Subject: balancing robot figure for our construction range

We sell construction toys online, mostly for children of eight and over. We want a plug-together robot figure with a rip-cord gyroscope in its torso. The child pulls the cord and sets the figure upside down on its head, where it stays up and turns. Please plan for 50,000 a year.

The gyroscope should reach 5,900 rpm in one pull of no more than 25 N, and half that pull must still keep the figure up. An excited child will yank at 60 N now and then. Head, arms, waist and legs are posed by hand and must stay put while the figure spins. The shins should fold right back against the thighs.

It has to join our existing sets. Their holes are 10 mm apart, in parts 10 mm thick, with a 7.3 mm bore that opens to 8 mm over the first 0.85 mm at each face. Leave some places free for add-ons. The range mixes opaque colours with smoke-clear parts.

Built up, it should stay under 180 mm in height and in width, however it is posed, and under 130 g with its cord. It travels in pieces, in a mailing box 300 mm long inside, and nothing may be bent to fit. Our returns are mostly toys that broke in a fall from a table, about 0.8 m, or that a child couldn't finish. So the child's part of the building needs no tools. EN 71-1 applies, with the small-parts warning for under-threes.

Our maker is a toy moulder. Its moulds can take up to four side slides each, and it has bench hands for one small sub-assembly per toy and no more.

## Design

**A top with arms and legs**

Upside down on its head, the figure is a spinning top. The rotor must therefore turn about the spine. With its axis front to back, a sideways fall would just turn the body about the rotor's own axis, and nothing would resist it.

What counts is angular momentum at 5,900 rpm, or 618 rad/s. A solid acetal disc of the size I have room for, 48.4 mm across and 9.5 mm thick, weighs 25 g. Its inertia is ½ × 0.025 × 0.0242² = 7×10⁻⁶ kg m². Two steel rings inside the same outline, 46 mm outside, 30 mm inside and 3 mm thick, weigh 22 g each and give ½ × 0.044 × (0.023² + 0.015²) = 1.7×10⁻⁵. With shells and shaft I reckon on 1.9×10⁻⁵. I estimate that the figure then stays up above about 4,400 rpm. The plastic disc would carry little more than a third of the momentum at the same speed. The lighter figure would need less, but not that much less, so steel it is.

The crown matters as much. On a pointed head the weight tips about a point 60 mm from the rotor's middle. I make the crown part of a ball of 30 mm radius, centred on the spine, which halves that lever. The speed needed goes with the lever's square root, so a point would ask for some 6,200 rpm, more than the rated speed.

**A cord for a 300 mm box**

At 5,900 rpm the rotor holds ½ × 1.9×10⁻⁵ × 618² = 3.6 J, and the cord must supply it as force times stroke. A wound string would do, but a child has to wind it for every go and it can snag at the end. A toothed cord feeds straight in and leaves the mesh by itself. With 72 teeth at 3.14 mm it is 271 mm long with its grip. A stop keeps the teeth next to the grip short of the pinion, so about 210 mm of stroke is left. At 20 N that is 4.2 J, which leaves a seventh for friction and for the start of the mesh.

The pinion's size sets the speed of the hand. Eight teeth of module 1 have a pitch radius of 4 mm, so the cord leaves at 618 × 0.004 = 2.5 m/s. Twelve teeth would ask for 3.7 m/s, too fast for a child. Each rotor face has a pinion, and each cage half has a passage on both sides of it, open front and back. That makes eight entries, and the choice of entry sets the direction of spin.

In plain plastic holes, thrust friction alone would be about 0.2 × 0.55 N × 1.7 mm = 0.19 N mm. That would take the rotor from 5,900 to 4,400 rpm in some 16 s. I buy two 683 ball bearings. In a 60 N yank the tooth force is 66 N, 7 mm from the middle. The nearer bearing, 10.5 mm out, takes 66 × 17.5/21 = 55 N. The shaft's 3.8 mm section then sees 55 × 5.6 mm, or 57 MPa, which is easy for steel.

**The torso as a building block**

The cage is 30 mm high, three pitches. Two equal ABS halves from one mould, in two colours, close face to face with four 1.7 × 10 screws, two from each side. Each end face has four system sockets round a shallow recess. Smoke-clear cover plates close the left and right windows and add sockets 20 mm from the spine. So each seven-hole beam, at shoulders and hips, stands on pins 40 mm apart. A child grips the torso by these plates. Their nearest corners clear the rotor's rim by nearly 0.8 mm, and the socket in each plate's middle has no floor that a hand could press onto the rim.

**One peg for nearly every joint**

A solid peg can give only a few hundredths of a millimetre, so moulding spread would make it either loose or immovable. I split the peg into two fingers, whose pads stand 0.15 mm outside the bore. With ±0.045 mm on pads and on bores, 0.21 to 0.39 mm of the nominal 0.30 mm of spring remains. I estimate 22 N to push one in and 47 N mm of holding torque in a full-depth socket.

The limbs ask for little. A leg held level needs 6 g × 9.8 × 32 mm, about 2 N mm, and spinning at 300 rpm adds at most 0.006 × 31.4² × 0.037² / 2, or 4 N mm. At 300 rpm an arm of 2 g needs at most 0.002 × 31.4² × 0.03 × 0.02, or 1.2 N mm.

The waist is different, since the whole pelvis hangs on one pin. That pin is twice as long and has barbs that snap behind the far mouth of each hole.

For the knee, overlapping two beams on one pin would shift the shin 10 mm sideways. Instead two small links, front and rear, hold the beams in line on pivots 10 mm apart. The beams are 9.9 mm wide, so they fold flat with 0.1 mm between them.

The head is a neck piece with jaw and ears, and two helmet shells that plug into it. Their seam lies 1 mm behind the spine and is lapped, so that the crown has no step where it turns.

**Materials and making**

At 50,000 a year all the plastic is injection moulded. Beams and cage are ABS. Pins, links, feet and rotor shells are acetal, for its spring and low friction. Arms, covers and head are polycarbonate, which is clear and tough, and the head and arms hit the floor first. The cord is PA6. The rings are stamped. The shaft is cold headed with a collar, then ground, so that both hubs stop at the same place and its shoulders set the end float. The cover plate and the neck piece use all four slides.

The bench builds only the gyroscope: rings into shells, shells onto the shaft, bearings into the cage halves, rotor in, four screws. The child clicks in the covers, pins on the hip beam, then the shoulder beam with its arms, then head and legs. There is no wiring. For service, the beams come off and the four screws open the cage.

**Where it stands against the brief**

- 5,900 rpm within 25 N: by the sum a 20 N pull does it; to be tested.
- Half the pull keeps it up: to be tested. I expect 4,600 rpm from 12 N against about 4,400 needed, which is thin, and the run-down while it is turned over comes off that. If it falls, the crown's ball must grow.
- 60 N yank: to be tested. I estimate 55 MPa in a pinion tooth at 70 N, fairly close to acetal's limit of some 65 MPa. If teeth yield, they must get wider.
- Poses stay while spinning: met for arms and legs by the sums above, at most 6 N mm against 26 N mm even with loose pegs; neck and waist to be tested.
- Shins fold back: met as drawn, with 0.1 mm to spare, which the moulded widths must keep.
- System holes and free places: met, with 7.3 mm bores, 8 mm mouths 0.85 mm deep and 10 mm spacing. Ears, covers, hands, feet and knees all take add-ons.
- Under 180 mm: met, at 155 mm high with straight legs and 161 mm across the hands at full stretch.
- Under 130 g: met by estimate, at about 115 g.
- 300 mm box: met, at 271 mm.
- Fall from 0.8 m: to be tested.
- No tools for the child: met. Whether small hands are strong enough is to be tested: a peg at the tight end of its tolerance may need 41 N, and each long beam goes onto the torso with three pegs, some 66 N if they enter together, and 123 N at the tight end. If that is too much, the fingers must be softer.
- EN 71-1: to be tested. The rotor's rim can be touched at front and back, so it is smooth and its edges are rounded. If it can still hurt, those windows need guards. The box must carry the small-parts warning for under-threes.
- Four slides, one bench assembly: met.

Some weak spots stay open. With the rotor still, the figure barely stands on its feet: in a running stride its centre of mass lies only about 1.5 mm inside its support, and a loose hip may sag. Whether it must stand so is still to be asked of the buyer. The ball of the crown reaches only some 11° fore and aft, so a careless set-down runs off it; the ball must reach further. The neck pulls out at about 4 N, and needs barbs like the waist's. Pins keep the polycarbonate of neck, arms and covers under an estimated 11 to 19 MPa for good. The usual limit for lasting load is about 14 MPa, so the parts above it need less preload or thicker socket walls, and all of them a long-term test.

design.py (build123d, millimetres) builds the pieces and their assembly, and ends with product, the parts list, where each made piece names the folder of its shop programs. Its other words: bodies: what moves as one, the first standing still; joins: how the copies of a body hold; joints: a tree, each at 0 in the pose drawn; flexible: thin and springy; stops: copies that meet at the end of a range; order: each copy with the way it comes from, and how far; show: about six seconds of the product at work; beside: lies by the product; yearly: how many are made in a year; spec: the ratings, loads, sizes and flows of such a product; drives: what moves each axis; balances: it walks, flies, swims or balances; tolerances: datums, sizes and fits that matter, by piece. Part 1 of 2:

FILE: design.py
"""Gyroscope dancer: a plug-together toy figure that balances on the rip-cord gyroscope in its torso."""
from functools import cache
from math import acos, atan2, cos, degrees, hypot, pi, radians, sin, tan

from build123d import *


# ---- The building system: sockets are plain bores, and a peg holds in one by the friction of two spring fingers
PITCH = 10
HALF = PITCH / 2
BEAM_W = 9.9  # rounded ends on neighbouring pivots just pass each other
MOUTH_D, MOUTH_DEEP, MOUTH_DRAFT = 8, 0.85, 3
BORE_D, LAND_AT, LAND_TO = 7.3, 2.3, 3.9  # the land that the pads press on has no draft
PEG_D, PEG_L, PEG_HOLLOW = 7.2, 4.8, 5  # the shank slides in the bore
COLLAR_D, COLLAR_H, COLLAR_RUN = 7.8, 0.7, 0.4
PRELOAD = 0.15  # each finger's pad stands so far outside the bore, and is drawn free
PAD_R, PAD_AT, PAD_L, PAD_RAMP, PAD_LEAD = 3.55, 3.2, 0.4, 0.8, 9
SPLIT_W, SPLIT_ROOT, SPLIT_DRAFT = 1.8, 0.4, 2  # a peg goes in with 22 N and holds 47 N mm; at the ends of the tolerances 12 to 41 N and 26 to 88 N mm
LONG_PAD_AT, LONG_SPLIT = 7.3, 6.2  # long fingers, rooted so far behind the pad, are soft enough for polycarbonate
CLOSED_PRELOAD, CLOSED_SLIM = 0.05, 0.1  # a peg without a split goes oval instead
LEAD = 0.3  # lead-in chamfer
DRAFT, FINE_DRAFT, SHUT_DRAFT = 1, 0.55, 3
EDGE_R = 0.3
CORE_BASE, CORE_TIP, CORE_Y, CORE_DEEP = 2.8, 2.2, 3.9, 3.5  # three-cornered core-outs between a beam's holes

# ---- Cross beam, converters and joint pin
CROSS_L, CROSS_SOCKET = 3 * PITCH, 9.4
CROSS_POCKET, CROSS_POCKET_W, CROSS_POCKET_FLOOR, CROSS_TUBE_R = (5.2, 13.8), 7.6, 3.2, 4.85
LINK_T, LINK_W, LINK_PLINTH = 1.5, 9.6, 0.8
FOOT_TONGUE, FOOT_GAP, FOOT_TOE = 1.5, 5.25, 15.3  # the cube lies between FOOT_GAP and FOOT_TOE from the peg
FOOT_CORE, FOOT_CORE_AT, FOOT_CORE_DEEP = 1.8, (4, 5.3), 1.5
JOINT_PIN_END = 9.9
BARB, BARB_AT, BARB_LEAD = 0.45, 8.85, 30  # in with 25 N, out with 40 N

# ---- Arm
ARM_T, ARM_W, ARM_WEB, ARM_RIB = 5, 9.2, 1.4, 1.1
UPPER_ARM, FOREARM, ELBOW_BEND = 20, 29.5, 63
ELBOW_DISH = 0.7
CLAW = [(-5, ARM_W / 2), (0.8, 7.5), (6.9, 4.5), (5.7, 0.6)]  # half of the hand, about its socket
CLAW_POCKET, CLAW_POCKET_DEEP = [(0.2, 5), (4.2, 3.3), (5.3, 4.2), (0.9, 6.4)], 1.2
TRUSS = {"upper arm": (5, 15.4, 1), "forearm": (4.8, 24.4, 2)}  # from, to, bays

# ---- Gyroscope cage
CAGE_H, CAGE_R, DISC_R = 15, 29.8, 14.8
ROOF_IN, ROOF_OUT, ROOF_EDGE_R, DISC_BLEND = 12, 8.4, 1.8, 0.6
WINDOW_AT, WINDOW_R, WINDOW_FLARE = 16, 17.3, 35
LIP, LIP_DROP, TONGUE_H = 1, 1.5, 1.8
ROOM_R, ROOM_H = 27.2, 5.9
PILLAR_AT, PILLAR_W = 24.8, 9.4
PASSAGE_IN, PASSAGE_OUT, PASSAGE_TOP = 3, 7.5, 9
CAGE_WALL, CAGE_POCKET_R = 1.2, 22.5
CAGE_BOSS_R, CAGE_CORE_R, CAGE_CORE_TOP = 5.05, 13.3, 13.5
CENTRE_RECESS = 1.4  # over the bearing: it clears a peg's tip, and is no socket
MARK_AT, MARK_L, MARK_W, MARK_TOOTH, MARK_DEEP = (6.9, 8.1), 6.6, 1, 1.1, 0.3
SCREW_R, SCREW_SEAT = 27.2, 5.6
SCREW_D, SCREW_L, SCREW_HEAD_D, SCREW_HEAD_H = 1.7, 10, 3.2, 1.4
SCREW_BORE, SCREW_CLEAR, SCREW_PILOT, PILOT_DEEP = 3.4, 1.85, 1.35, 6
DOWEL_D, DOWEL_H, DOWEL_ANGLE, DOWEL_PLAY = 1.6, 1.8, 6.3, 0.14
BEARING_D, BEARING_W, BEARING_AT, BEARING_PLAY = 7, 3, 9, 0.1  # ball bearing 683
BEARING_BORE, BEARING_INNER_D, BEARING_OUTER_BORE, RELIEF_D, RELIEF = 3, 4.3, 4.6, 5.4, 0.5
RIBS, RIB_R, RIB_BITE = 6, 0.5, 0.15  # crush ribs centre and hold bearings and weights; they are drawn as moulded, before they are crushed

# ---- Rotor
ROTOR_R, ROTOR_H, ROTOR_EDGE_R = 24.2, 4.75, 0.5
BOSS_R, BOSS_H = 7.3, 5.5
LOBES, LOBE_ROOT, LOBE_TIP, LOBE_ANGLES = 12, 19.5, 22.6, (8, 4.6)
STAR_TEETH, STAR_ROOT, STAR_TIP, PATTERN_DEEP = 36, 16.6, 17.8, 0.5
MODULE, TEETH, SHIFT, PRESSURE, PINION_W = 1, 8, 0.3, 25, 3  # a pull of 12 N gives 4,600 rpm and one of 20 N 5,900; a yank of 70 N, 55 MPa in a tooth
BACKLASH, TOOTH_CLEAR, TOOTH_POINT = 0.12, 0.15, 0.15
SHAFT_L, JOURNAL_PLAY, SHOULDER_D = 23.6, 0.01, 3.8
SEAT_D, SEAT_TO, SHAFT_GRIP, HUB_PLAY = 4.2, 4.6, 0.08, 0.04  # the hubs grip short of the pinions, so that the teeth's roots aren't stretched
STOP_D, STOP_T, STOP_PLAY = 5.6, 1.6, 0.1  # the collar that both hubs are pressed up to
HUB_R, NOSE_R, NOSE_H, END_FLOAT = 3.8, 2.7, 8.6, 0.3
WEIGHT_D, WEIGHT_BORE, WEIGHT_T = 46, 30, 3
WEIGHT_PLAY, WEIGHT_RIM_PLAY = 0.25, 0.2  # each weight lies on its own shell's floor, so thick or thin strip moves nothing else
KEYS, KEY_AT, KEY_R, KEY_PIN_D, KEY_PIN_H, KEY_GRIP = 6, 14.7, 1.75, 1.5, 2.4, 0.1

# ---- Cover plate, about the rotor's axis with x outward
COVER_WALL, COVER_PLAY = 1.4, 0.3
COVER_RIDGE, COVER_WING, COVER_END = (28, 9.2, 7.7), (24.2, 14.6, 8.3), (22, 4, 11.9)
COVER_VALLEY_X, COVER_VALLEY_Y, COVER_EDGE_Y = 27.2, 6, 14.3
COVER_BOSS_X = 30.8  # its socket runs through the wall, so that a hand's grip presses no floor onto the rotor's rim
COVER_PLINTH_R, COVER_PLINTH_H, COVER_BLEND = 7.2, 0.4, 1.5
COVER_PIN_X, CLIP_R, CLIP_GAP = 2 * PITCH, 4.92, 4.6
CLIP_DEEP, CLIP_COVE = 6.5, 3  # each C-shaped socket runs out through the wall, whose inside corner is rounded there: its pin spreads it for good
LUG_X, LUG_Y, LUG_H, LUG_PLAY = (21.5, 24.2), (12.7, 13.8), 1.2, 0.15  # four lugs pilot it in the window, and back it while its pins go in
HOOK_Z, HOOK_AT, HOOK_BARB, HOOK_LAND = (2, 3.5), 23.1, 0.55, 0.1  # two hooks catch 0.35 behind the window's lips, and keep it there until its pins are in
HOOK_RAMP = 35  # the barb's holding face lets go with a light pull
HOOK_ROOT, HOOK_GAP, HOOK_CORNER = -3.5, 0.8, 0.5  # each hook is a spring arm that runs from a lug along the wing's edge; its corner toward the rotor is cut off

# ---- Head, about the neck's foot with the face toward -y
HEAD_WALL = 1.4
HEAD_MIDDLE = 17
CROWN_R, CROWN_Z = 30, 35.1  # the crown is a ball about a point on the spine, on which the figure stays up above 4,400 rpm
CREST_DOME = 0.9
SEAM_Y = 1  # the seam lies just behind the spine
LAP_L, LAP_AT, LAP_PLAY, LAP_FOOT = 0.6, 0.7, 0.05, 18  # a lip on the front shell lies in a rebate of the back one, so that the crown has no step
CREST_PLANE = (5.6, 0, 0.07)  # half width = a - b |y| + c z, with y from the seam
CHEEK_PLANE = (9.6, 0.06, 0.125)
FRONT_CREST = [(0, 34.9), (7.3, 33.7), (14.3, 28.9), (17.7, 22), (18, 15), (15.5, 6.3), (14.1, 3.5)]  # |y| from the seam, z
FRONT_CHEEK = [(0, 28.2), (5.2, 26.8), (9, 24.3), (11.5, 20.5), (13, 15), (13.3, 6.3), (12.8, 3.5)]
BACK_CREST = [(0, 34.9), (4.5, 33.8), (8, 30.4), (10.3, 25), (11.3, 18), (11.3, 11), (11.1, 8)]
BACK_CHEEK = [(0, 28.2), (2.8, 27.7), (5.4, 25.9), (7.1, 22.5), (8, 17.5), (8.6, 11), (8.7, 8)]
JAW_LINE = [(-25, 5.7), (-12, 6.4), (-5, 10.3)]  # the visor's lower edge
NAPE_LINE = [(25, 9.9), (SEAM_Y, 11.3)]
VENT_W, VENT_TOP, VENT_FOOT = 13, (6.6, 31.3), (13.2, 29)
TEMPLE, TEMPLE_Y = [(9, 33.6), (11.3, 29.3), (13.2, 28.6), (13.2, 33.6)], 1.2  # x, z of the scoop in each bevel, before the seam
STRIPE_X, STRIPE_Z, STRIPE_H, STRIPE_SLOPE, STRIPE_DEEP = (7.4, 10.6), 14.5, 3, 0.7, 0.3
HEAD_PEG_Z, HELMET_PEG_L, HEAD_PLAY = 15, 13, 0.15
EAR_Z, EAR_X, EAR_R, EAR_SOCKET = 11.5, 14.2, 5.1, 9
EAR_STEP_X, EAR_TIP_R = 12.4, 4.9
TOWER_Y, TOWER_FOOT, TOWER_R, NECK_R = 5.3, 9.4, 5.1, 4.7
NECK_PRELOAD = 0.12  # the neck's fingers stay sprung for good, and less than the others
CHIN_TOP, CHIN_FOOT, JAW_FOOT = (6, -14.5), (-12, 1.5), [(-10, 1.5), (-1, 6.8)]
CHIN_LAND, JAW_POCKET_Y, JAW_POCKET_W, NECK_HOLLOW_TOP = -14, -4.2, 17.6, 10.1
JAW_RIM = [*[(y, z - HEAD_PLAY) for y, z in JAW_LINE], (0.1 - EAR_R, EAR_Z + 0.7)]

# ---- Rip cord: a rack for the rotor's pinions
CORD_T, CORD_TEETH, CORD_TIP, CORD_NECK, CORD_PLAY = 3.2, 72, 8, 22, 0.15
CORD_TAPER, CORD_TAPER_L = 0.9, 5  # off each face of the tip, so that it runs under the cage's ribs when it is fed askew
FIRST_TOOTH_H, FIRST_TOOTH_GIVE = 1.3, 0.5  # the first tooth is low and pointed, and the back is relieved behind it, so that it gives way
CORD_STOP, CORD_STOP_AT, CORD_CORE_D, CORD_CORE_X = (2.4, 10), 16, 2, 3.4
CORD_LIES = (-130, -112)  # pulled out and laid on the table

# ---- The pose, in degrees; each leg link from the line of the one above, positive toward the right hand's side
NECK, WAIST = -35, -6
SHOULDER = {"right": 24, "left": 9}  # forward from straight out
LEG = {"right": (50, 39, 19, -67), "left": (-56, 12, 48, -92)}  # hip, upper knee, lower knee, ankle
SHOULDER_SWING, KNEE_SWING, ANKLE_SWING = 93, 99, 96.5  # each way from straight
HIP_RANGE = {"right": [-52, 185.5], "left": [-163, 71.5]}  # from the pose, until the leg meets the torso; this holds for the knees as drawn, and shifts as they bend

PITCH_R = MODULE * TEETH / 2
RACK_LINE = PITCH_R + SHIFT * MODULE
RACK_PITCH = pi * MODULE
LONG_PEG_L, LONG_ROOT = PEG_L - PAD_AT + LONG_PAD_AT, LONG_PAD_AT - LONG_SPLIT
SIDES = (1, -1)
PIN_ENDS = (Location(), Rot(180, 0, 90))
LINK_PEGS = [Location((s * HALF, 0, 0), (180, 0, 90)) for s in SIDES]
NECK_PEG = Rot(180, 0, 0)
COVER_SIDES = (Location(), Rot(180, 0, 0))


def slope(angle):
    return tan(radians(angle))


def polar(r, angle):
    return r * cos(radians(angle)), r * sin(radians(angle))


def turned(points):
    """An outline of (radius, z) points turned about z."""
    with BuildPart() as body:
        with BuildSketch(Plane.XZ):
            with BuildLine():
                Polyline(*points, close=True)
            make_face()
        revolve(axis=Axis.Z)
    return body.part


def socket_side(depth):
    """Mouth and land of the system's socket as (radius, depth) points, down to depth."""
    r, mouth, entry = BORE_D / 2, MOUTH_D / 2 - MOUTH_DEEP * slope(MOUTH_DRAFT), BORE_D / 2 + (LAND_AT - MOUTH_DEEP) * slope(FINE_DRAFT)
    side = [(MOUTH_D / 2, 0), (mouth, MOUTH_DEEP), (entry, MOUTH_DEEP + mouth - entry)]
    if depth <= ARM_T / 2:  # a short bore is all land
        return [*side[:2], (r, MOUTH_DEEP + mouth - r), (r, depth)]
    return [*side, (r, LAND_AT), (r, LAND_TO), (r - (depth - LAND_TO) * slope(FINE_DRAFT), depth)]


@cache
def socket(depth=HALF):
    """A blind socket, from z = 0 down."""
    return turned([(0, 0), *[(r, -d) for r, d in socket_side(depth)], (0, -depth)])


@cache
def through_socket(length):
    """A socket with a mouth at each end, about z = 0."""
    top = length / 2
    side = socket_side(top)
    return turned([(0, top), *[(r, top - d) for r, d in side], *[(r, d - top) for r, d in side[-2::-1]], (0, -top)])


def shank(length, slim=0, draft=0):
    """Collar and shank of the system's peg as (radius, height) points."""
    r, foot = PEG_D / 2 - slim, COLLAR_H + COLLAR_RUN
    return [(0, 0), (COLLAR_D / 2, 0), (COLLAR_D / 2 - COLLAR_H * slope(MOUTH_DRAFT), COLLAR_H), (r, foot), (r - (length - foot) * slope(draft), length)]


@cache
def pads(at, preload=PRELOAD, slim=0):
    """A peg's tip: two pads, toward +y and -y, each with a ramp behind and a long lead-in."""
    r, tip = PAD_R - slim, at + PEG_L - PAD_AT
    out, nose = BORE_D / 2 + preload - r, r - (tip - LEAD - at - PAD_L) * slope(PAD_LEAD)
    with BuildPart() as pair:
        with GridLocations(0, 2 * out, 1, 2):
            add(turned([(0, at - 2 * PAD_RAMP), (r - 2 * out, at - 2 * PAD_RAMP), (r, at), (r, at + PAD_L), (nose, tip - LEAD), (nose - LEAD, tip), (0, tip)]))
    return pair.part


@cache
def core_pin(length=PEG_L, root=SPLIT_ROOT, foot=0):
    """The hollow of a peg, from its tip down to foot, with the split between its fingers unless root is None."""
    r = PEG_HOLLOW / 2
    with BuildPart() as hollow:
        add(turned([(0, foot), (r - (length - foot) * slope(FINE_DRAFT), foot), (r, length), (0, length)]))
        if root is not None:
            w, knee = SPLIT_W / 2, root + SPLIT_W / 2
            tip = w + (length - knee) * slope(SPLIT_DRAFT)
            with BuildSketch(Plane.YZ):
                with BuildLine():
                    ThreePointArc((-w, knee), (0, root), (w, knee))
                    Polyline((w, knee), (tip, length), (-tip, length), (-w, knee))
                make_face()
            extrude(amount=MOUTH_D / 2 + LEAD, both=True)
    return hollow.part


@cache
def peg(root=SPLIT_ROOT):
    """A hollow peg that stands on z = 0, split down to root, or closed."""
    preload, slim = (CLOSED_PRELOAD, CLOSED_SLIM) if root is None else (PRELOAD, 0)
    with BuildPart() as tube:
        add(turned([*shank(PAD_AT + PAD_L / 2, slim), (0, PEG_L - LEAD)]))
        add(pads(PAD_AT, preload, slim))
        add(core_pin(PEG_L, root), mode=Mode.SUBTRACT)
    return tube.part


def faceted(facets, inset=0):
    """The convex body behind the facets, each a point and its outward normal."""
    with BuildPart() as body:
        Box(80, 80, 80)
        for point, normal in facets:
            normal = Vector(normal).normalized()
            split(bisect_by=Plane(Vector(point) - normal * inset, z_dir=normal), keep=Keep.BOTTOM)
    return body.part


# ---------------------------------------------------------------- beams, pins and converters
def make_beam(holes):
    with BuildPart() as beam:
        with BuildSketch(Plane.XY.offset(-HALF)):
            SlotCenterToCenter((holes - 1) * PITCH, BEAM_W)
        extrude(amount=PITCH, taper=FINE_DRAFT)
        with GridLocations(PITCH, 0, holes, 1):
            add(through_socket(PITCH), mode=Mode.SUBTRACT)
        for face in (Plane.XY.offset(HALF), Plane.XY.reverse().offset(HALF)):
            with BuildSketch(face) as cores:
                with GridLocations(PITCH, 0, holes - 1, 1):
                    Polygon((-CORE_BASE / 2, CORE_Y), (0, CORE_Y - CORE_TIP), (CORE_BASE / 2, CORE_Y), align=None)
                fillet(cores.vertices(), EDGE_R)
                mirror(about=Plane.XZ)
            extrude(amount=-CORE_DEEP, taper=FINE_DRAFT, mode=Mode.SUBTRACT)
    return beam.part


def make_long_beam():
    return make_beam(7)


def make_short_beam():
    return make_beam(3)


def make_cross_beam():
    with BuildPart() as beam:
        with BuildSketch(Plane.YZ):
            Trapezoid(PITCH, PITCH, 90 - FINE_DRAFT)
        extrude(amount=CROSS_L / 2, both=True)
        # pockets above and below bare the tubes round the end sockets
        with BuildPart(mode=Mode.PRIVATE) as pockets:
            with BuildSketch(Plane.XY.offset(HALF)):
                with GridLocations(sum(CROSS_POCKET), 0, 2, 1):
                    RectangleRounded(CROSS_POCKET[1] - CROSS_POCKET[0], CROSS_POCKET_W, EDGE_R)
            extrude(amount=CROSS_POCKET_FLOOR - HALF, taper=DRAFT)
            mirror(about=Plane.XY)
            Cylinder(CROSS_TUBE_R, CROSS_L, rotation=(0, 90, 0), mode=Mode.SUBTRACT)
        add(pockets.part, mode=Mode.SUBTRACT)
        add(through_socket(PITCH), mode=Mode.SUBTRACT)
        with Locations(*[Plane((s * CROSS_L / 2, 0, 0), x_dir=(0, 0, 1), z_dir=(s, 0, 0)).location for s in SIDES]):
            add(socket(CROSS_SOCKET), mode=Mode.SUBTRACT)
    return beam.part


def make_anchor_pin():
    """Two pegs on one collar. Their splits cross, so that a whole ring joins the four fingers."""
    with BuildPart() as pin:
        with Locations(*PIN_ENDS):
            add(peg())
    return pin.part


def make_joint_pin():
    """Twice as long as an anchor pin; its fingers' barbs snap behind the step of a socket's far mouth."""
    r, end = PEG_D / 2, JOINT_PIN_END
    crest = BORE_D / 2 + BARB
    crest_at = BARB_AT + crest - r
    with BuildPart() as pin:
        add(turned([*shank(BARB_AT), (crest, crest_at), (crest - (end - crest_at) * slope(BARB_LEAD), end), (0, end)]))
        # each barb runs out toward the split, so that it passes the bore when its finger bends in
        with BuildSketch(Plane.XY.offset(BARB_AT)):
            Circle(HALF)
            SlotOverall(2 * crest + 0.04, PEG_D + 0.04, rotation=90, mode=Mode.SUBTRACT)
        extrude(amount=end - BARB_AT, mode=Mode.SUBTRACT)
        add(pads(LONG_PAD_AT))
        add(core_pin(end, LONG_ROOT), mode=Mode.SUBTRACT)
        mirror(about=Plane.XY)
    return pin.part


def make_knee_link():
    """The two-to-one converter: two split pegs down, one closed peg up."""
    with BuildPart() as link:
        with BuildSketch():
            SlotCenterToCenter(PITCH, LINK_W)
        extrude(amount=LINK_T, taper=DRAFT)
        fillet(link.faces().sort_by(Axis.Z)[-1].edges(), EDGE_R)
        with BuildSketch(Plane.XY.offset(LINK_T)):
            Circle(COLLAR_D / 2 + LINK_PLINTH * slope(MOUTH_DRAFT))
        extrude(amount=LINK_PLINTH, taper=MOUTH_DRAFT)
        with Locations((0, 0, LINK_T + LINK_PLINTH)):
            add(peg(root=None))
        with Locations(*LINK_PEGS):
            add(peg())
    return link.part


def make_foot():
    """The right-angle converter: a cube with a cross socket, and a tongue with a peg."""
    middle = (FOOT_GAP + FOOT_TOE) / 2
    with BuildPart() as foot:
        with BuildSketch(Plane.XZ):
            Polygon((-HALF, -FOOT_TONGUE), (FOOT_TOE, -FOOT_TONGUE), (FOOT_TOE, PITCH), (FOOT_GAP, PITCH), (FOOT_GAP, 0), (-HALF, 0), align=None)
        extrude(amount=HALF, taper=FINE_DRAFT)
        mirror(about=Plane.XZ)
        Cylinder(COLLAR_D / 2, FOOT_TONGUE / 2, align=(Align.CENTER, Align.CENTER, Align.MAX))
        add(peg())
        with Locations(Location((middle, 0, HALF), (90, 0, 0))):
            add(through_socket(PITCH), mode=Mode.SUBTRACT)
        # the two thick corners beside the tongue are cored
        x, z = FOOT_CORE_AT
        for s in SIDES:
            with BuildSketch(Plane.XZ.offset(s * HALF)) as cores:
                for k in SIDES:
                    corner = Vector(middle + k * x, HALF - z)
                    Polygon(*[corner, corner + (0, FOOT_CORE + 0.4), corner + (-k * (FOOT_CORE + 0.4), 0)][::k], align=None)
                fillet(cores.vertices(), EDGE_R)
            extrude(amount=-s * FOOT_CORE_DEEP, taper=DRAFT, mode=Mode.SUBTRACT)
    return foot.part


# ---------------------------------------------------------------- arm
def truss(start, end, bays):
    """Three-cornered pockets between zigzag ribs, along x."""
    y, bay = (ARM_W - ARM_RIB) / 2, (end - start) / bays
    nodes = [(start, y), *[(start + k * bay / 2, y if k % 2 else -y) for k in range(2 * bays + 1)], (end, y)]
    with BuildSketch() as pockets:
        for k in range(len(nodes) - 2):
            with BuildSketch():
                Polygon(*nodes[k : k + 3][:: -1 if k % 2 else 1], align=None)
                offset(amount=-ARM_RIB / 2, kind=Kind.INTERSECTION)
        fillet(pockets.vertices(), EDGE_R)
    return pockets.sketch


def make_arm():
    """The same on both faces, so that it serves turned over for the other side."""
    elbow = Location((UPPER_ARM, 0, 0), (0, 0, -ELBOW_BEND))
    hand = elbow * Pos(FOREARM, 0, 0)
    top = Plane.XY.offset(ARM_T / 2)
    with BuildPart() as arm:
        with BuildSketch():
            Circle(BEAM_W / 2)
            SlotCenterPoint((UPPER_ARM / 2, 0), (UPPER_ARM, 0), ARM_W)
            with Locations(elbow):
                Rectangle(FOREARM + CLAW[0][0], ARM_W, align=(Align.MIN, Align.CENTER))
            with Locations(hand):
                Polygon(*[(x, -y) for x, y in CLAW], *CLAW[::-1], align=None)
        extrude(amount=ARM_T / 2, taper=DRAFT)
        for place, name in ((Location(), "upper arm"), (elbow, "forearm")):
            extrude(top * place * truss(*TRUSS[name]), amount=(ARM_WEB - ARM_T) / 2, dir=(0, 0, 1), taper=DRAFT, mode=Mode.SUBTRACT)
        with Locations(top * elbow):
            Cone(ARM_W / 2 - ARM_RIB - ELBOW_DISH / 2, ARM_W / 2 - 0.6, ELBOW_DISH, align=(Align.CENTER, Align.CENTER, Align.MAX), mode=Mode.SUBTRACT)
        with BuildSketch(top * hand) as jaws:
            Polygon(*CLAW_POCKET, align=None)
            fillet(jaws.vertices(), EDGE_R)
            mirror(about=Plane.XZ)
        extrude(amount=-CLAW_POCKET_DEEP, taper=DRAFT, mode=Mode.SUBTRACT)
        with Locations(hand):
            Box(PITCH, 2 * CLAW[-1][1] + 0.1, ARM_T, align=(Align.MIN, Align.CENTER, Align.CENTER), mode=Mode.SUBTRACT)
        mirror(about=Plane.XY)
        with Locations(Location(), hand):
            add(through_socket(ARM_T), mode=Mode.SUBTRACT)
    return arm.part


# ---------------------------------------------------------------- gyroscope
@cache
def window(inset, draft=DRAFT):
    """The room that the cage leaves free on its +x side, up to the end face; inset narrows it."""
    top = CAGE_H + 1
    grown = inset - top * slope(draft)
    radius, flare = WINDOW_R - grown, radians(WINDOW_FLARE)
    x, y = WINDOW_AT + WINDOW_R - radius * cos(flare), radius * sin(flare)
    far = (x + 15 * sin(flare), y + 15 * cos(flare))
    with BuildPart() as room:
        with BuildSketch(Plane.XY.offset(top)):
            with BuildLine():
                ThreePointArc((x, y), (WINDOW_AT + grown, 0), (x, -y))
                Polyline((x, -y), (far[0], -far[1]), (40, -far[1]), (40, far[1]), far, (x, y))
            make_face()
        extrude(amount=-top - 3, dir=(0, 0, 1), taper=draft)
    return room.part


def spider(drop, inset, foot=0):
    """The cage's roof and four arms, lowered and narrowed by drop, between windows that inset narrows."""
    r = CAGE_R - drop
    with BuildPart() as body:
        with BuildSketch(Plane.XZ) as section:
            Polygon((0, foot), (r - foot * slope(DRAFT), foot), (r - ROOF_OUT * slope(DRAFT), ROOF_OUT - drop * 0.76), (DISC_R, ROOF_IN - drop), (0, ROOF_IN - drop), align=None)
            fillet(section.vertices().sort_by(Axis.X)[-2], ROOF_EDGE_R - drop / 2)
        revolve(axis=Axis.Z)
        with PolarLocations(0, 4):
            add(window(inset), mode=Mode.SUBTRACT)
    return body.part


def crush_ribs(diameter, mouth, floor):
    """Half-round ribs along a seat for that diameter, each with a lead-in at the mouth."""
    with BuildPart() as ribs:
        with PolarLocations(diameter / 2 - RIB_BITE + RIB_R, RIBS, 180 / RIBS):
            add(turned([(0, mouth), (RIB_R / 4, mouth), (RIB_R, mouth + 2 * LEAD), (RIB_R, floor), (0, floor)]))
    return ribs.part


@cache
def rotor_room():
    """Wide behind the windows; a pillar behind each arm takes its screw and dowels."""
    past = TONGUE_H + 1
    with BuildPart() as room:
        add(turned([(0, -past), (ROOM_R + past * slope(SHUT_DRAFT), -past), (ROOM_R - ROOM_H * slope(SHUT_DRAFT), ROOM_H), (0, ROOM_H)]))
        with BuildSketch(Plane.XY.offset(ROOM_H)):
            with PolarLocations(PILLAR_AT, 4, 45):
                RectangleRounded(PITCH, PILLAR_W, 2 * CAGE_WALL, align=(Align.MIN, Align.CENTER))
        extrude(amount=-ROOM_H - past, taper=DRAFT, mode=Mode.SUBTRACT)
    return room.part


@cache
def cord_passages():
    """Two channels along y, one on each flank of the pinion."""
    lean = (PASSAGE_TOP - ROOM_H + 1) * slope(SHUT_DRAFT)
    with BuildPart() as passages:
        with BuildSketch(Plane.XZ):
            Polygon((PASSAGE_IN - lean, ROOM_H - 1), (PASSAGE_OUT + lean, ROOM_H - 1), (PASSAGE_OUT, PASSAGE_TOP), (PASSAGE_IN, PASSAGE_TOP), align=None)
            mirror(about=Plane.YZ)
        extrude(amount=CAGE_POCKET_R, both=True)
    return passages.part


def make_cage_half():
    """Two of these close face to face, one turned over about y: screws go in from both sides."""
    screws, pilots = (45, 225), (135, 315)
    with BuildPart() as cage:
        add(spider(0, 0))
        add(turned([(0, ROOF_IN - 1), (DISC_R + slope(DRAFT), ROOF_IN - 1), (DISC_R - (CAGE_H - ROOF_IN) * slope(DRAFT), CAGE_H), (0, CAGE_H)]))
        fillet(cage.faces().sort_by(Axis.Z)[-1].edges(), EDGE_R)
        fillet(cage.edges().filter_by(GeomType.CIRCLE).filter_by(lambda edge: abs(edge.radius - DISC_R) < EDGE_R and edge.center().Z < ROOF_IN + EDGE_R), DISC_BLEND)
        # a lip frames each window, and runs on as a tongue beside the two arms with pilot holes
        add(spider(LIP_DROP, LIP, TONGUE_H))
        with BuildPart(mode=Mode.PRIVATE) as tongues:
            add(spider(LIP_DROP, LIP, 0.1 - TONGUE_H))
            with BuildSketch(Plane.XY.offset(-TONGUE_H)):
                with Locations(*[polar(SCREW_R, a) for a in pilots]):
                    Circle(PITCH)
            extrude(amount=2 * TONGUE_H, mode=Mode.INTERSECT)
            add(mirror(spider(0, 0.05), Plane.XY, mode=Mode.PRIVATE), mode=Mode.SUBTRACT)
        add(tongues.part)
        add(rotor_room(), mode=Mode.SUBTRACT)
        # the underside is hollow but for its skirt and the two rails that back the cord
        with BuildPart(mode=Mode.PRIVATE) as pocket:
            add(turned([(0, ROOM_H), (CAGE_POCKET_R, ROOM_H), (CAGE_POCKET_R - 1, PASSAGE_TOP), (0, PASSAGE_TOP)]))
            with PolarLocations(0, 4):
                add(window(-CAGE_WALL + 0.3), mode=Mode.SUBTRACT)
            with BuildSketch(Plane.XZ):
                Polygon((PASSAGE_OUT, PASSAGE_TOP), (PASSAGE_OUT + (PASSAGE_TOP - ROOM_H) * slope(SHUT_DRAFT), ROOM_H), (PASSAGE_OUT + CAGE_WALL, ROOM_H), (PASSAGE_OUT + CAGE_WALL + 0.1, PASSAGE_TOP), align=None)
                mirror(about=Plane.YZ)
            extrude(amount=CAGE_R, both=True, mode=Mode.SUBTRACT)
        add(pocket.part, mode=Mode.SUBTRACT)
        add(cord_passages(), mode=Mode.SUBTRACT)
        with BuildSketch(Plane.XY.offset(ROOM_H)) as cores:
            Circle(CAGE_CORE_R)
            with Locations((0, 0), *[polar(PITCH, a) for a in (0, 90, 180, 270)]):
                Circle(CAGE_BOSS_R, mode=Mode.SUBTRACT)
            fillet(cores.vertices(), CAGE_WALL / 2)
        extrude(amount=CAGE_CORE_TOP - ROOM_H, taper=FINE_DRAFT, mode=Mode.SUBTRACT)
        # seat for bearing 683; its floor bears on the outer ring only
        r, floor = BEARING_D / 2 + BEARING_PLAY, BEARING_AT + BEARING_W
        add(turned([(0, PASSAGE_TOP), (r + LEAD, PASSAGE_TOP), (r, PASSAGE_TOP + LEAD), (r, floor), (RELIEF_D / 2, floor), (RELIEF_D / 2, floor + RELIEF), (0, floor + RELIEF)]), mode=Mode.SUBTRACT)
        add(crush_ribs(BEARING_D, BEARING_AT + LEAD, floor))
        # four sockets round a shallow recess, and the rack-shaped marks that show how the cord goes in
        with Locations((0, 0, CAGE_H)):
            add(socket(CENTRE_RECESS), mode=Mode.SUBTRACT)
            with PolarLocations(PITCH, 4):
                add(socket(), mode=Mode.SUBTRACT)
        with BuildSketch(Plane.XY.offset(CAGE_H)):
            with Locations(MARK_AT):
                Rectangle(MARK_W, MARK_L)
                with Locations((-MARK_W / 2, MARK_TOOTH)), GridLocations(0, 1.4 * MARK_TOOTH, 1, 3):
                    RegularPolygon(MARK_TOOTH * 0.6, 4)
            mirror(about=Plane.XZ)
            mirror(about=Plane.YZ)
        extrude(amount=-MARK_DEEP, mode=Mode.SUBTRACT)
        with Locations(*[polar(SCREW_R, a) for a in screws]):
            add(turned([(0, 0), (SCREW_CLEAR / 2 + SCREW_SEAT * slope(FINE_DRAFT), 0), (SCREW_CLEAR / 2, SCREW_SEAT), (SCREW_BORE / 2, SCREW_SEAT), (SCREW_BORE / 2 + (ROOF_IN - SCREW_SEAT) * slope(FINE_DRAFT), ROOF_IN), (0, ROOF_IN)]), mode=Mode.SUBTRACT)
        with Locations(*[polar(SCREW_R, a) for a in pilots]):
            add(turned([(0, 0), (SCREW_CLEAR / 2, 0), (SCREW_PILOT / 2, LEAD), (SCREW_PILOT / 2 - PILOT_DEEP * slope(FINE_DRAFT), PILOT_DEEP), (0, PILOT_DEEP)]), mode=Mode.SUBTRACT)
        with Locations(*[polar(SCREW_R, a + DOWEL_ANGLE) for a in screws]):
            add(turned([(0, 0), (0, -DOWEL_H), (DOWEL_D / 2 - LEAD, -DOWEL_H), (DOWEL_D / 2, LEAD - DOWEL_H), (DOWEL_D / 2, 0)]))
        # the dowels' holes run on as core-outs, and have twins across each screw
        r = (DOWEL_D + DOWEL_PLAY) / 2
        with Locations(*[polar(SCREW_R, a - DOWEL_ANGLE) for a in screws + pilots], *[polar(SCREW_R, a + DOWEL_ANGLE) for a in pilots]):
            add(turned([(0, 0), (r, 0), (r, DOWEL_H), (r - PILOT_DEEP * slope(DRAFT), PILOT_DEEP), (0, PILOT_DEEP)]), mode=Mode.SUBTRACT)
    return cage.part


def pinion_outline():
    """Involute teeth with round roots. Their tips are pointed, so that the cord's first tooth can't butt on one."""
    base, root, tip = PITCH_R * cos(radians(PRESSURE)), RACK_LINE - MODULE - TOOTH_CLEAR, RACK_LINE + MODULE
    involute = lambda r: tan(acos(base / r)) - acos(base / r)
    thickness = RACK_PITCH / 2 + 2 * SHIFT * MODULE * slope(PRESSURE)
    half = lambda r: degrees(thickness / (2 * PITCH_R) + involute(PITCH_R) - involute(r))
    radii = [base + (tip - TOOTH_POINT - base) * t for t in (0, 0.1, 0.35, 0.65, 1)]
    with BuildSketch() as outline:
        with BuildLine():
            for k in range(TEETH):
                a, step = 360 * k / TEETH, 360 / TEETH
                for s in SIDES:
                    Spline(*[polar(r, a + s * half(r)) for r in radii])
                    Line(polar(radii[-1], a + s * half(radii[-1])), polar(tip, a))
                ThreePointArc(polar(base, a + half(base)), polar(root, a + step / 2), polar(base, a + step - half(base)))
        make_face()
    return outline.sketch


def make_rotor_shell():
    """Two of these close round the weights, one turned over about y. Each has its pinion in one piece."""
    room_r, room_h = WEIGHT_D / 2 + WEIGHT_RIM_PLAY, WEIGHT_T + WEIGHT_PLAY
    with BuildPart() as shell:
        with BuildSketch(Plane.XZ) as section:
            Polygon((0, 0), (HUB_R, 0), (HUB_R + room_h * slope(DRAFT), room_h), (room_r, room_h), (room_r + room_h * slope(DRAFT), 0), (ROTOR_R, 0), (ROTOR_R - ROTOR_H * slope(DRAFT), ROTOR_H), (BOSS_R + 1, ROTOR_H), (BOSS_R, BOSS_H), (NOSE_R, BOSS_H), (NOSE_R, NOSE_H), (0, NOSE_H), align=None)
            fillet(section.vertices().sort_by(Axis.X)[-2], ROTOR_EDGE_R)
        revolve(axis=Axis.Z)
        extrude(Plane.XY.offset(BOSS_H) * pinion_outline(), amount=PINION_W, dir=(0, 0, 1))
        # the face has a sunk ring, lobed outside and toothed inside
        with BuildSketch(Plane.XY.offset(ROTOR_H)):
            wide, narrow = LOBE_ANGLES
            Polygon(*[polar(r, (k + 0.5) * 360 / LOBES + a) for k in range(LOBES) for r, a in ((LOBE_ROOT, -wide), (LOBE_TIP, -narrow), (LOBE_TIP, narrow), (LOBE_ROOT, wide))], align=None)
            Polygon(*[polar(STAR_ROOT if k % 2 else STAR_TIP, k * 180 / STAR_TEETH) for k in range(2 * STAR_TEETH)], align=None, mode=Mode.SUBTRACT)
        extrude(amount=-PATTERN_DEEP, mode=Mode.SUBTRACT)
        add(crush_ribs(WEIGHT_D, 0, room_h))
        # posts key the weights; every other one has a pin for the hole in the facing post
        with BuildSketch(Plane.XY.offset(room_h)):
            with PolarLocations(KEY_AT, KEYS):
                Circle(KEY_R)
        extrude(amount=-room_h, taper=DRAFT)
        r = (KEY_PIN_D + KEY_GRIP) / 2
        with PolarLocations(KEY_AT, KEYS // 2):
            add(turned([(0, 0), (0, -KEY_PIN_H), (r - LEAD, -KEY_PIN_H), (r, LEAD - KEY_PIN_H), (r, 0)]))
        with PolarLocations(KEY_AT, KEYS // 2, 360 / KEYS):
            Cylinder(KEY_PIN_D / 2, 2 * room_h, mode=Mode.SUBTRACT)
        # room for half of the shaft's collar, the seat, and play under the pinion
        collar, floor = STOP_D / 2 + STOP_PLAY, (STOP_T + STOP_PLAY) / 2
        seat, free = (SEAT_D - SHAFT_GRIP) / 2, (SHOULDER_D + HUB_PLAY) / 2
        add(turned([(0, 0), (collar, 0), (collar, floor), (seat + LEAD, floor), (seat, floor + LEAD), (seat, SEAT_TO + LEAD), (free, SEAT_TO + 2 * LEAD), (free, NOSE_H), (0, NOSE_H)]), mode=Mode.SUBTRACT)
    return shell.part


def weight_bore():
    """The weight's bore, with a notch for each of the shell's posts."""
    with BuildSketch() as bore:
        Circle(WEIGHT_BORE / 2)
        with PolarLocations(KEY_AT, KEYS):
            Circle(KEY_R + WEIGHT_RIM_PLAY)
        fillet([v for v in bore.vertices() if abs(hypot(v.X, v.Y) - WEIGHT_BORE / 2) < 0.01 and abs(v.Y) > 0.01], WEIGHT_T / 2)
    return bore.sketch


def make_weight_ring():
    with BuildPart() as ring:
        with BuildSketch():
            Circle(WEIGHT_D / 2)
            add(weight_bore(), mode=Mode.SUBTRACT)
        extrude(amount=WEIGHT_T)
    return ring.part


def shaft_side():
    """Half of the shaft as (radius, z) points: collar, hub seat, shoulder and journal."""
    seat, step, journal, shoulder = SEAT_D / 2, SHOULDER_D / 2, (BEARING_BORE - JOURNAL_PLAY) / 2, BEARING_AT - END_FLOAT / 2
    return [(STOP_D / 2, STOP_T / 2), (seat, STOP_T / 2), (seat, SEAT_TO - LEAD), (step, SEAT_TO + LEAD), (step, shoulder), (journal, shoulder), (journal, SHAFT_L / 2 - LEAD), (journal - LEAD, SHAFT_L / 2), (0, SHAFT_L / 2)]


def make_shaft():
    """Its shoulders set the end float; its journals are a sliding fit in bearings 683."""
    with BuildPart() as shaft:
        with BuildSketch(Plane.XZ):
            with BuildLine():
                Polyline(*[(r, -z) for r, z in shaft_side()[::-1]], *shaft_side(), close=True)
            make_face()
        revolve(axis=Axis.Z)
    return shaft.part


def make_bearing_ring(bore, outside):
    with BuildPart() as ring:
        with BuildSketch():
            Circle(outside / 2)
            Circle(bore / 2, mode=Mode.SUBTRACT)
        extrude(amount=BEARING_W)
        if outside == BEARING_D:
            chamfer(ring.edges().filter_by(GeomType.CIRCLE).group_by(SortBy.RADIUS)[-1], LEAD)
    return ring.part


def make_screw():
    r, head = SCREW_D / 2, SCREW_HEAD_D / 2
    with BuildPart() as screw:
        add(turned([(0, -SCREW_L), (0.15, -SCREW_L), (r, 0.8 * SCREW_D - SCREW_L), (r, 0), (head, 0), (head, 0.8), (head - 0.5, SCREW_HEAD_H), (0, SCREW_HEAD_H)]))
        with BuildSketch(Plane.XY.offset(SCREW_HEAD_H)):
            Rectangle(SCREW_D, 0.4)
            Rectangle(0.4, SCREW_D)
        extrude(amount=-0.8, mode=Mode.SUBTRACT)
    return screw.part


# ---------------------------------------------------------------- cover plate
def cover_facets():
    ridge, wing, end = Vector(COVER_RIDGE), Vector(COVER_WING), Vector(COVER_END)
    corner = (end - wing).cross(ridge - wing)
    facets = [(ridge, (1, 0, 0))]
    for s in SIDES:
        facets += [((ridge.X, s * ridge.Y, 0), (wing.Y - ridge.Y, s * (ridge.X - wing.X), 0)), ((ridge.X, 0, s * ridge.Z), (end.Z - ridge.Z, 0, s * (ridge.X - end.X)))]
        facets += [((wing.X, s * wing.Y, k * wing.Z), (corner.X, s * corner.Y, k * corner.Z)) for k in SIDES]
    return facets


@cache
def cover_room():
    ends = [((COVER_PIN_X, 0, s * COVER_END[2]), (2 * slope(DRAFT), 0, s)) for s in SIDES]
    with BuildPart() as room:
        add(faceted([*cover_facets(), *ends, ((COVER_VALLEY_X, 0, 0), (1, 0, 0))], COVER_WALL))
        fillet(room.edges().filter_by(Axis.Y).filter_by_position(Axis.X, COVER_PIN_X, COVER_END[0]), CLIP_COVE)
    return room.part


@cache
def cover_outline():
    """All that lies within the outline of one of the cage's windows."""
    with BuildPart() as outline:
        add(Pos(0, 0, -CAGE_H + 1) * window(LIP + COVER_PLAY, 0))
        mirror(about=Plane.XY)
    return outline.part


def hook_gap(reach):
    """The slot that frees a hook's arm from its wing, from inside the cover out by reach."""
    start, end = HOOK_ROOT + HOOK_GAP / 2, HOOK_Z[1]
    with BuildPart() as gap:
        with BuildSketch(Plane.XZ.offset(LEAD - LUG_Y[0])):
            with Locations((HOOK_AT + HOOK_GAP / 2, (start + end) / 2)):
                SlotCenterToCenter(end - start, HOOK_GAP, rotation=90)
        extrude(amount=-reach)
    return gap.part


def make_cover_plate():
    """Snaps into a side window of the cage. A C-shaped socket at each end takes an anchor pin."""
    end_z = COVER_END[2]
    ends = [Location((COVER_PIN_X, 0, s * CAGE_H), (90 - s * 90, 0, 0)) for s in SIDES]
    ring = lambda depth, top=end_z - CAGE_H: turned([(0, top), (CLIP_R - top * slope(FINE_DRAFT), top), (CLIP_R + depth * slope(FINE_DRAFT), -depth), (0, -depth)])
    with BuildPart() as cover:
        add(faceted([*cover_facets(), *[((0, 0, s * end_z), (0, 0, s)) for s in SIDES], *[((0, s * COVER_EDGE_Y, 0), (0, s, 0)) for s in SIDES]]))
        fillet(cover.edges().filter_by(Axis.Z).filter_by(lambda edge: abs(abs(edge.center().Y) - COVER_RIDGE[1]) < 0.01), COVER_BLEND)
        with BuildSketch():
            rise = COVER_RIDGE[0] - COVER_VALLEY_X
            Polygon((COVER_VALLEY_X, rise - COVER_VALLEY_Y), (COVER_RIDGE[0], -COVER_VALLEY_Y), (COVER_RIDGE[0], COVER_VALLEY_Y), (COVER_VALLEY_X, COVER_VALLEY_Y - rise), align=None)
        extrude(amount=end_z, both=True, mode=Mode.SUBTRACT)
        with Locations(*ends):
            add(ring(HALF + 0.5))
        add(cover_room(), mode=Mode.SUBTRACT)
        add(cover_outline(), mode=Mode.INTERSECT)
        # the boss on its plinth, and its socket
        with BuildSketch(Plane.YZ.offset(COVER_VALLEY_X)):
            Circle(COVER_PLINTH_R)
        extrude(amount=COVER_PLINTH_H, taper=30)
        with BuildSketch(Plane.YZ.offset(COVER_VALLEY_X - 0.5)):
            Circle(HALF + 0.1)
        extrude(amount=COVER_BOSS_X - COVER_VALLEY_X + 0.5, taper=DRAFT)
        with Locations(Location((COVER_BOSS_X, 0, 0), (0, 90, 0))):
            add(socket(PITCH), mode=Mode.SUBTRACT)
        with BuildPart(mode=Mode.PRIVATE) as clip:
            add(ring(CAGE_H - end_z, 0))
            with BuildSketch(Plane.YZ):
                Trapezoid(CLIP_GAP, 2 * (CAGE_H - end_z), 90 + DRAFT)
            extrude(amount=-PITCH, mode=Mode.SUBTRACT)
        with Locations(*ends):
            add(clip.part)
            add(socket(CLIP_DEEP), mode=Mode.SUBTRACT)
        (tip, root), (inner, outer) = LUG_X, LUG_Y
        crest = HOOK_AT - HOOK_BARB / slope(HOOK_RAMP)
        lug = [(root, inner), (root, outer), (tip + LEAD, outer), (tip, outer - LEAD), (tip, inner)]
        blade = [*lug[:2], (tip, outer), (tip, inner + HOOK_CORNER), (tip + HOOK_CORNER, inner)]
        barb = [(HOOK_AT, outer), (crest, outer + HOOK_BARB), (crest - HOOK_LAND, outer + HOOK_BARB), (tip, outer + LUG_PLAY), (tip, outer)]
        lug_z = ROOM_H - LUG_PLAY - LUG_H
        with BuildPart(mode=Mode.PRIVATE) as catch:
            with BuildSketch(Plane.XY.offset(lug_z)):
                Polygon(*lug, align=None)
            extrude(amount=LUG_H)
            mirror(about=Plane.XY)
            for outline, foot in ((blade, -lug_z), (barb, HOOK_Z[0])):
                with BuildSketch(Plane.XY.offset(foot)):
                    Polygon(*outline, align=None)
                extrude(amount=HOOK_Z[1] - foot)
        with Locations(*COVER_SIDES):
            add(catch.part)
            add(hook_gap(HALF), mode=Mode.SUBTRACT)
    return cover.part


# ---------------------------------------------------------------- head
def half_width(plane, y, z):
    return plane[0] - plane[1] * abs(y) + plane[2] * z


@cache
def helmet_body(way, inset=0):
    """The front (way -1) or back (way 1) of the helmet: a crest, a bevel on each side of it, and flat cheeks."""
    crest, cheek = (FRONT_CREST, FRONT_CHEEK) if way < 0 else (BACK_CREST, BACK_CHEEK)
    past = 1 + inset  # it runs on past the seam
    ridge = [(y, z + CREST_DOME * max(0, z - HEAD_MIDDLE) / (crest[0][1] - HEAD_MIDDLE)) for y, z in crest]
    sections = []
    for side, points, plane, inward, across in ((-1, cheek, CHEEK_PLANE, 0.4, 1), (-1, crest, CREST_PLANE, 1, 0.4), (0, ridge, CREST_PLANE, 1, 0), (1, crest, CREST_PLANE, 1, 0.4), (1, cheek, CHEEK_PLANE, 0.4, 1)):
        spot = lambda y, z: Vector(side * (plane[0] - plane[1] * y + plane[2] * z - across * inset), SEAM_Y + way * y, z)
        moved = [Vector(y, z) - Vector(y, z - HEAD_MIDDLE).normalized() * inward * inset for y, z in points]
        moved = [Vector(-past, moved[0].Y + past * slope(SHUT_DRAFT)), *moved[1:-1], moved[-1] - Vector(0, inset)]
        rim = [spot(p.X, p.Y) for p in moved]
        ways = [spot(1, -slope(DRAFT)) - spot(0, 0), rim[-1] - rim[-2]]
        corner = spot(-past, moved[-1].Y)
        sections.append(Wire([Edge.make_spline(rim, ways), Edge.make_line(rim[-1], corner), Edge.make_line(corner, rim[0])]))
    with BuildPart() as body:
        for run in (sections[:2], sections[1:4], sections[3:]):
            loft([Face(wire) for wire in run])
        with Locations((0, 0, CROWN_Z - CROWN_R)):
            Sphere(CROWN_R - inset, rotation=(0, 90, 90), mode=Mode.INTERSECT)
    return body.part


def vent(wall):
    """The scoop in the forehead, grown by wall."""
    (y0, z0), (y1, z1) = VENT_TOP, VENT_FOOT
    fall = (z0 - z1) / (y1 - y0)
    sink = wall * hypot(1, fall)
    with BuildPart() as scoop:
        for y, lean in ((y0 - wall, 0), (y1 + 4, 0.4 * (-1 if wall else 1))):
            with BuildSketch(Plane.XZ.offset(y)):
                with Locations((0, z0 - fall * (y - y0) - sink)):
                    Rectangle(VENT_W + 2 * wall + (0.4 if lean else 0), 12, align=(Align.CENTER, Align.MIN))
        loft(ruled=True)
    return scoop.part


def helmet_trim(way):
    """The side view of one shell: it ends at the seam, above the jaw or nape, and round the ear."""
    foot = [*JAW_LINE, (SEAM_Y, JAW_LINE[-1][1])] if way < 0 else NAPE_LINE
    r = EAR_R + HEAD_PLAY
    with BuildSketch(Plane.YZ) as view:
        Polygon(*[*foot, (SEAM_Y, 40), (way * 25, 40)][::-way], align=None)
        with Locations((0, EAR_Z)):
            Circle(r, mode=Mode.SUBTRACT)
            Rectangle(2 * r - 0.02, PITCH, align=(Align.CENTER, Align.MAX), mode=Mode.SUBTRACT)
            Rectangle(SEAM_Y, r - 0.01, align=(Align.MIN, Align.MIN), mode=Mode.SUBTRACT)
    return view.sketch


def lap(inset, foot, length):
    """What lies inset under the helmet's outside at the seam, above foot, drawn back by length."""
    cheek, crest = FRONT_CHEEK[0][1], FRONT_CREST[0][1]
    side = [(half_width(CHEEK_PLANE, 0, 0), 0), (half_width(CHEEK_PLANE, 0, cheek), cheek), (half_width(CREST_PLANE, 0, crest), crest), (0, 40)]
    with BuildPart() as step:
        with BuildSketch(Plane.XZ.offset(-SEAM_Y)):
            Polygon(*side, *[(-x, z) for x, z in side[-2::-1]], align=None)
            with Locations((0, CROWN_Z - CROWN_R)):
                Circle(CROWN_R, mode=Mode.INTERSECT)
            offset(amount=-inset, kind=Kind.INTERSECTION)
            split(bisect_by=Plane.XZ.offset(-foot), keep=Keep.BOTTOM)
        extrude(amount=-length, taper=SHUT_DRAFT)
    return step.part


def helmet_peg_place(way):
    """The mouth of the neck piece's socket, with z into it and the pads to the sides."""
    return Plane((0, way * TOWER_Y, HEAD_PEG_Z), x_dir=(0, 0, 1), z_dir=(0, -way, 0)).location


def helmet_core_pin(way):
    return helmet_peg_place(way) * core_pin(PEG_L, PAD_AT - LONG_SPLIT, -HELMET_PEG_L)


def helmet_peg(way):
    """A long hollow peg from the shell's inside to the neck piece's socket, with long fingers."""
    side = [(PEG_D / 2 - z * slope(FINE_DRAFT), z) for z in (-HELMET_PEG_L, PAD_AT + PAD_L / 2)]
    with BuildPart() as tube:
        with Locations(helmet_peg_place(way)):
            add(turned([(0, -HELMET_PEG_L), *side, (0, PEG_L - LEAD)]))
            add(pads(PAD_AT))
        add(helmet_core_pin(way), mode=Mode.SUBTRACT)
        add(helmet_body(way, HEAD_WALL / 2), mode=Mode.INTERSECT)
    return tube.part


def make_helmet_front():
    with BuildPart() as shell:
        add(helmet_body(-1))
        add(vent(0), mode=Mode.SUBTRACT)
        with BuildPart(mode=Mode.PRIVATE) as stripes:
            with BuildSketch(Plane.XZ.offset(HALF)):
                x0, x1 = STRIPE_X
                rise = (x1 - x0) * STRIPE_SLOPE
                Polygon((x0, STRIPE_Z), (x1, STRIPE_Z + rise), (x1, STRIPE_Z + rise + STRIPE_H), (x0, STRIPE_Z + STRIPE_H), align=None)
                mirror(about=Plane.YZ)
            extrude(amount=2 * PITCH)
            add(helmet_body(-1, STRIPE_DEEP), mode=Mode.SUBTRACT)
        add(stripes.part, mode=Mode.SUBTRACT)
        with BuildSketch(Plane.XZ.offset(TEMPLE_Y)):
            Polygon(*TEMPLE, align=None)
            mirror(about=Plane.YZ)
        extrude(amount=PITCH, taper=-DRAFT, mode=Mode.SUBTRACT)
        with BuildPart(mode=Mode.PRIVATE) as room:
            add(helmet_body(-1, HEAD_WALL))
            add(vent(HEAD_WALL), mode=Mode.SUBTRACT)
        extrude(helmet_trim(-1), amount=2 * PITCH, both=True, mode=Mode.INTERSECT)
        add(lap(LAP_AT + LAP_PLAY, LAP_FOOT, LAP_L))
        add(room.part, mode=Mode.SUBTRACT)
        add(helmet_peg(-1))
    return shell.part


def make_helmet_back():
    with BuildPart() as shell:
        add(helmet_body(1))
        add(helmet_body(1, HEAD_WALL), mode=Mode.SUBTRACT)
        extrude(helmet_trim(1), amount=2 * PITCH, both=True, mode=Mode.INTERSECT)
        add(lap(LAP_AT, LAP_FOOT - HEAD_PLAY, LAP_L + LAP_PLAY), mode=Mode.SUBTRACT)
        add(helmet_peg(1))
    return shell.part

def jaw_facets():
    top_z = FRONT_CREST[5][1]
    chin, foot = Vector(*CHIN_TOP, top_z), Vector(CHIN_TOP[0], *CHIN_FOOT)
    y = FRONT_CHEEK[5][0]
    cheek = Vector(half_width(CHEEK_PLANE, y, top_z), SEAM_Y - y, top_z)
    corner = (foot - chin).cross(cheek - chin)
    (y0, z0), (y1, z1) = JAW_FOOT
    facets = [(chin, (0, foot.Z - chin.Z, chin.Y - foot.Y)), (foot, (0, 0, -1)), ((0, y0, z0), (0, z1 - z0, y0 - y1))]
    for s in SIDES:
        facets += [((s * chin.X, chin.Y, chin.Z), (s * corner.X, corner.Y, corner.Z)), ((s * cheek.X, cheek.Y, cheek.Z), (s, -CHEEK_PLANE[1], -CHEEK_PLANE[2]))]
    return facets


def neck_peg():
    """A peg with long fingers, on z = 0."""
    *_, foot, top = shank(LONG_PAD_AT + PAD_L / 2, draft=FINE_DRAFT)
    with BuildPart() as tube:
        with BuildSketch(Plane.XZ):
            with BuildLine():
                Polyline((COLLAR_D / 2, 0), (0, 0), (0, LONG_PEG_L - LEAD), top, foot)
                TangentArc(foot, (COLLAR_D / 2, 0), tangent=Vector(foot) - Vector(top))  # its collar is a cove, so that the fingers' roots have no notch
            make_face()
        revolve(axis=Axis.Z)
        add(pads(LONG_PAD_AT, NECK_PRELOAD))
        add(core_pin(LONG_PEG_L, LONG_ROOT), mode=Mode.SUBTRACT)
    return tube.part


def make_neck_piece():
    """Neck, jaw and ears in one, with the cross socket that both helmet shells plug into."""
    with BuildPart() as neck:
        add(faceted([*jaw_facets(), ((0, CHIN_LAND, 0), (0, -1, 0))]))
        add(faceted([*jaw_facets(), ((0, HEAD_WALL - TOWER_Y, TOWER_FOOT), (0, 1, -2 * slope(DRAFT)))], HEAD_WALL), mode=Mode.SUBTRACT)
        with BuildSketch(Plane.YZ):
            Polygon(*JAW_RIM[::-1], (JAW_RIM[0][0], 0), (0, 0), (0, JAW_RIM[-1][1]), align=None)
        extrude(amount=EAR_X, both=True, mode=Mode.INTERSECT)
        with BuildSketch():  # the jaw is hollow under the ears
            with Locations((0, JAW_POCKET_Y)):
                RectangleRounded(JAW_POCKET_W, PITCH, 0.6, align=(Align.CENTER, Align.MIN))
        extrude(amount=EAR_Z, taper=DRAFT, mode=Mode.SUBTRACT)
        with Locations(Location((0, 0, EAR_Z), (0, 90, 0))):
            ear = [(EAR_R, EAR_STEP_X), (EAR_TIP_R, EAR_STEP_X + EAR_R - EAR_TIP_R), (EAR_TIP_R, EAR_X), (0, EAR_X)]
            add(turned([*[(r, -x) for r, x in ear[::-1]], *ear]))
        with BuildSketch(Plane.XZ):
            with BuildLine():
                x, z = polar(TOWER_R, DRAFT)
                foot = x + (HEAD_PEG_Z + z - TOWER_FOOT) * slope(DRAFT)
                ThreePointArc((x, HEAD_PEG_Z + z), (0, HEAD_PEG_Z + TOWER_R), (-x, HEAD_PEG_Z + z))
                Polyline((-x, HEAD_PEG_Z + z), (-foot, TOWER_FOOT), (foot, TOWER_FOOT), (x, HEAD_PEG_Z + z))
            make_face()
        extrude(amount=TOWER_Y, both=True)
        add(turned([(0, 0), (NECK_R, 0), (NECK_R + NECK_HOLLOW_TOP * slope(DRAFT), NECK_HOLLOW_TOP + 0.4), (0, NECK_HOLLOW_TOP + 0.4)]))
        with Locations(NECK_PEG):  # it reaches through the shoulder beam, which keeps the head true to the spine
            add(neck_peg())
            add(core_pin(LONG_PEG_L, None, -NECK_HOLLOW_TOP), mode=Mode.SUBTRACT)
        with Locations(Location((0, 0, HEAD_PEG_Z), (90, 0, 0))):
            add(through_socket(2 * TOWER_Y), mode=Mode.SUBTRACT)
        with Locations(*[Location((s * EAR_X, 0, EAR_Z), (0, s * 90, 0)) for s in SIDES]):
            add(socket(EAR_SOCKET), mode=Mode.SUBTRACT)
    return neck.part


# ---------------------------------------------------------------- rip cord
def make_rip_cord():
    """Along x from the grip; y counts from the rotor's axis, as the cord lies in a passage."""
    tip, root, back = RACK_LINE - MODULE + BACKLASH, RACK_LINE + MODULE + TOOTH_CLEAR, PASSAGE_OUT - CORD_PLAY
    gap = lambda y: RACK_PITCH / 4 + BACKLASH / 2 + (RACK_LINE - y) * slope(PRESSURE)
    start = PITCH + CORD_NECK
    end = start + CORD_TEETH * RACK_PITCH
    middle, nose = (root + back) / 2, end + CORD_TIP
    flank = [(start + (k + 0.5) * RACK_PITCH + s * gap(y), y) for k in range(CORD_TEETH) for s, y in ((-1, tip), (-1, root), (1, root), (1, tip))]
    point = root - FIRST_TOOTH_H
    first = [(end + RACK_PITCH / 2 - gap(y), y) for y in (point, root)]
    with BuildPart() as cord:
        with BuildSketch():
            Polygon((PITCH, tip), *flank[:-1], *first, (nose, root + CORD_PLAY), (nose, back - FIRST_TOOTH_GIVE - CORD_PLAY), (end, back - FIRST_TOOTH_GIVE), (end - 3 * RACK_PITCH, back), (PITCH, back), align=None)
            with Locations((PITCH + CORD_STOP_AT, middle)):
                SlotOverall(CORD_STOP[1], CORD_STOP[0], rotation=90)
        extrude(amount=CORD_T / 2, both=True)
        with BuildSketch(Plane.XZ):
            Polygon((nose - CORD_TAPER_L, CORD_T / 2), (nose, CORD_T / 2 - CORD_TAPER), (nose, CORD_T / 2), align=None)
            mirror(about=Plane.XZ)
        extrude(amount=-PITCH, mode=Mode.SUBTRACT)
        holes = [(0, middle - PITCH), (0, middle), (0, middle + PITCH), (PITCH, middle)]
        with BuildSketch() as grip:
            with Locations((0, middle)):
                SlotCenterToCenter(2 * PITCH, PITCH, rotation=90)
                SlotCenterPoint((HALF + 0.5, 0), (PITCH, 0), PITCH)
            fillet([v for v in grip.vertices() if abs(v.X - HALF) < 0.01 and abs(v.Y - middle) < PITCH - 1], 2)
        extrude(amount=ARM_T / 2, both=True, taper=DRAFT)
        with Locations(*holes):
            add(through_socket(ARM_T), mode=Mode.SUBTRACT)
        with Locations(*[(CORD_CORE_X, middle + s * HALF, k * ARM_T / 2) for s in SIDES for k in SIDES]):
            Cylinder(CORD_CORE_D / 2, ARM_T - ARM_WEB, mode=Mode.SUBTRACT)
    return cord.part


# ---------------------------------------------------------------- the figure as it stands
def leg_frames(pelvis, side):
    """Hip, upper knee, lower knee and ankle: x runs down the leg, and z is the pivot, toward the front."""
    frame = pelvis * Pos(0, (-1 if side == "right" else 1) * (CROSS_L + PITCH) / 2, 0) * Rot(90, 0, 0) * Rot(0, 0, -90)
    frames = []
    for reach, angle in zip((0, 2 * PITCH, PITCH, 2 * PITCH), LEG[side]):
        frame = frame * Pos(reach, 0, 0) * Rot(0, 0, -angle)
        frames.append(frame)
    return frames


# It leans until the right foot's toe and the left foot's heel both lie on the floor.
TOE = (leg_frames(Location(), "right")[3] * Pos(FOOT_TOE - HALF * slope(FINE_DRAFT), HALF, 0)).position
HEEL = (leg_frames(Location(), "left")[3] * Pos(HALF * slope(FINE_DRAFT) - HALF, -HALF, 0)).position
LEAN = degrees(atan2(TOE.Z - HEEL.Z, HEEL.X - TOE.X))
PELVIS = Pos(0, 0, -TOE.X * sin(radians(LEAN)) - TOE.Z * cos(radians(LEAN))) * Rot(0, -LEAN, 0)
TORSO = PELVIS * Rot(0, 0, -WAIST) * Pos(0, 0, CAGE_H + PITCH + HALF)
HEAD = TORSO * Pos(0, 0, CAGE_H + PITCH) * Rot(0, 0, NECK)
FLIP = Rot(0, 180, 0)
ARM = {
    "right": TORSO * Pos(-3 * PITCH, 0, CAGE_H - ARM_T / 2) * Rot(0, 0, SHOULDER["right"]) * FLIP,
    "left": TORSO * Pos(3 * PITCH, 0, CAGE_H - ARM_T / 2) * Rot(0, 0, -SHOULDER["left"]),
}
HIP, UPPER_KNEE, LOWER_KNEE, ANKLE = ({side: leg_frames(PELVIS, side)[k] for side in LEG} for k in range(4))
FOOT = {"right": ANKLE["right"] * Pos(0, 0, HALF) * Rot(180, 0, 0), "left": ANKLE["left"] * Pos(0, 0, -HALF)}
HALVES = (Location(), FLIP)
TORSO_PINS = [Location((x * PITCH, 0, z * CAGE_H), (90 + 90 * z, 0, 0)) for x, z in ((-2, -1), (-1, -1), (2, -1), (-2, 1), (1, 1), (2, 1), (-3, 1), (3, 1))]
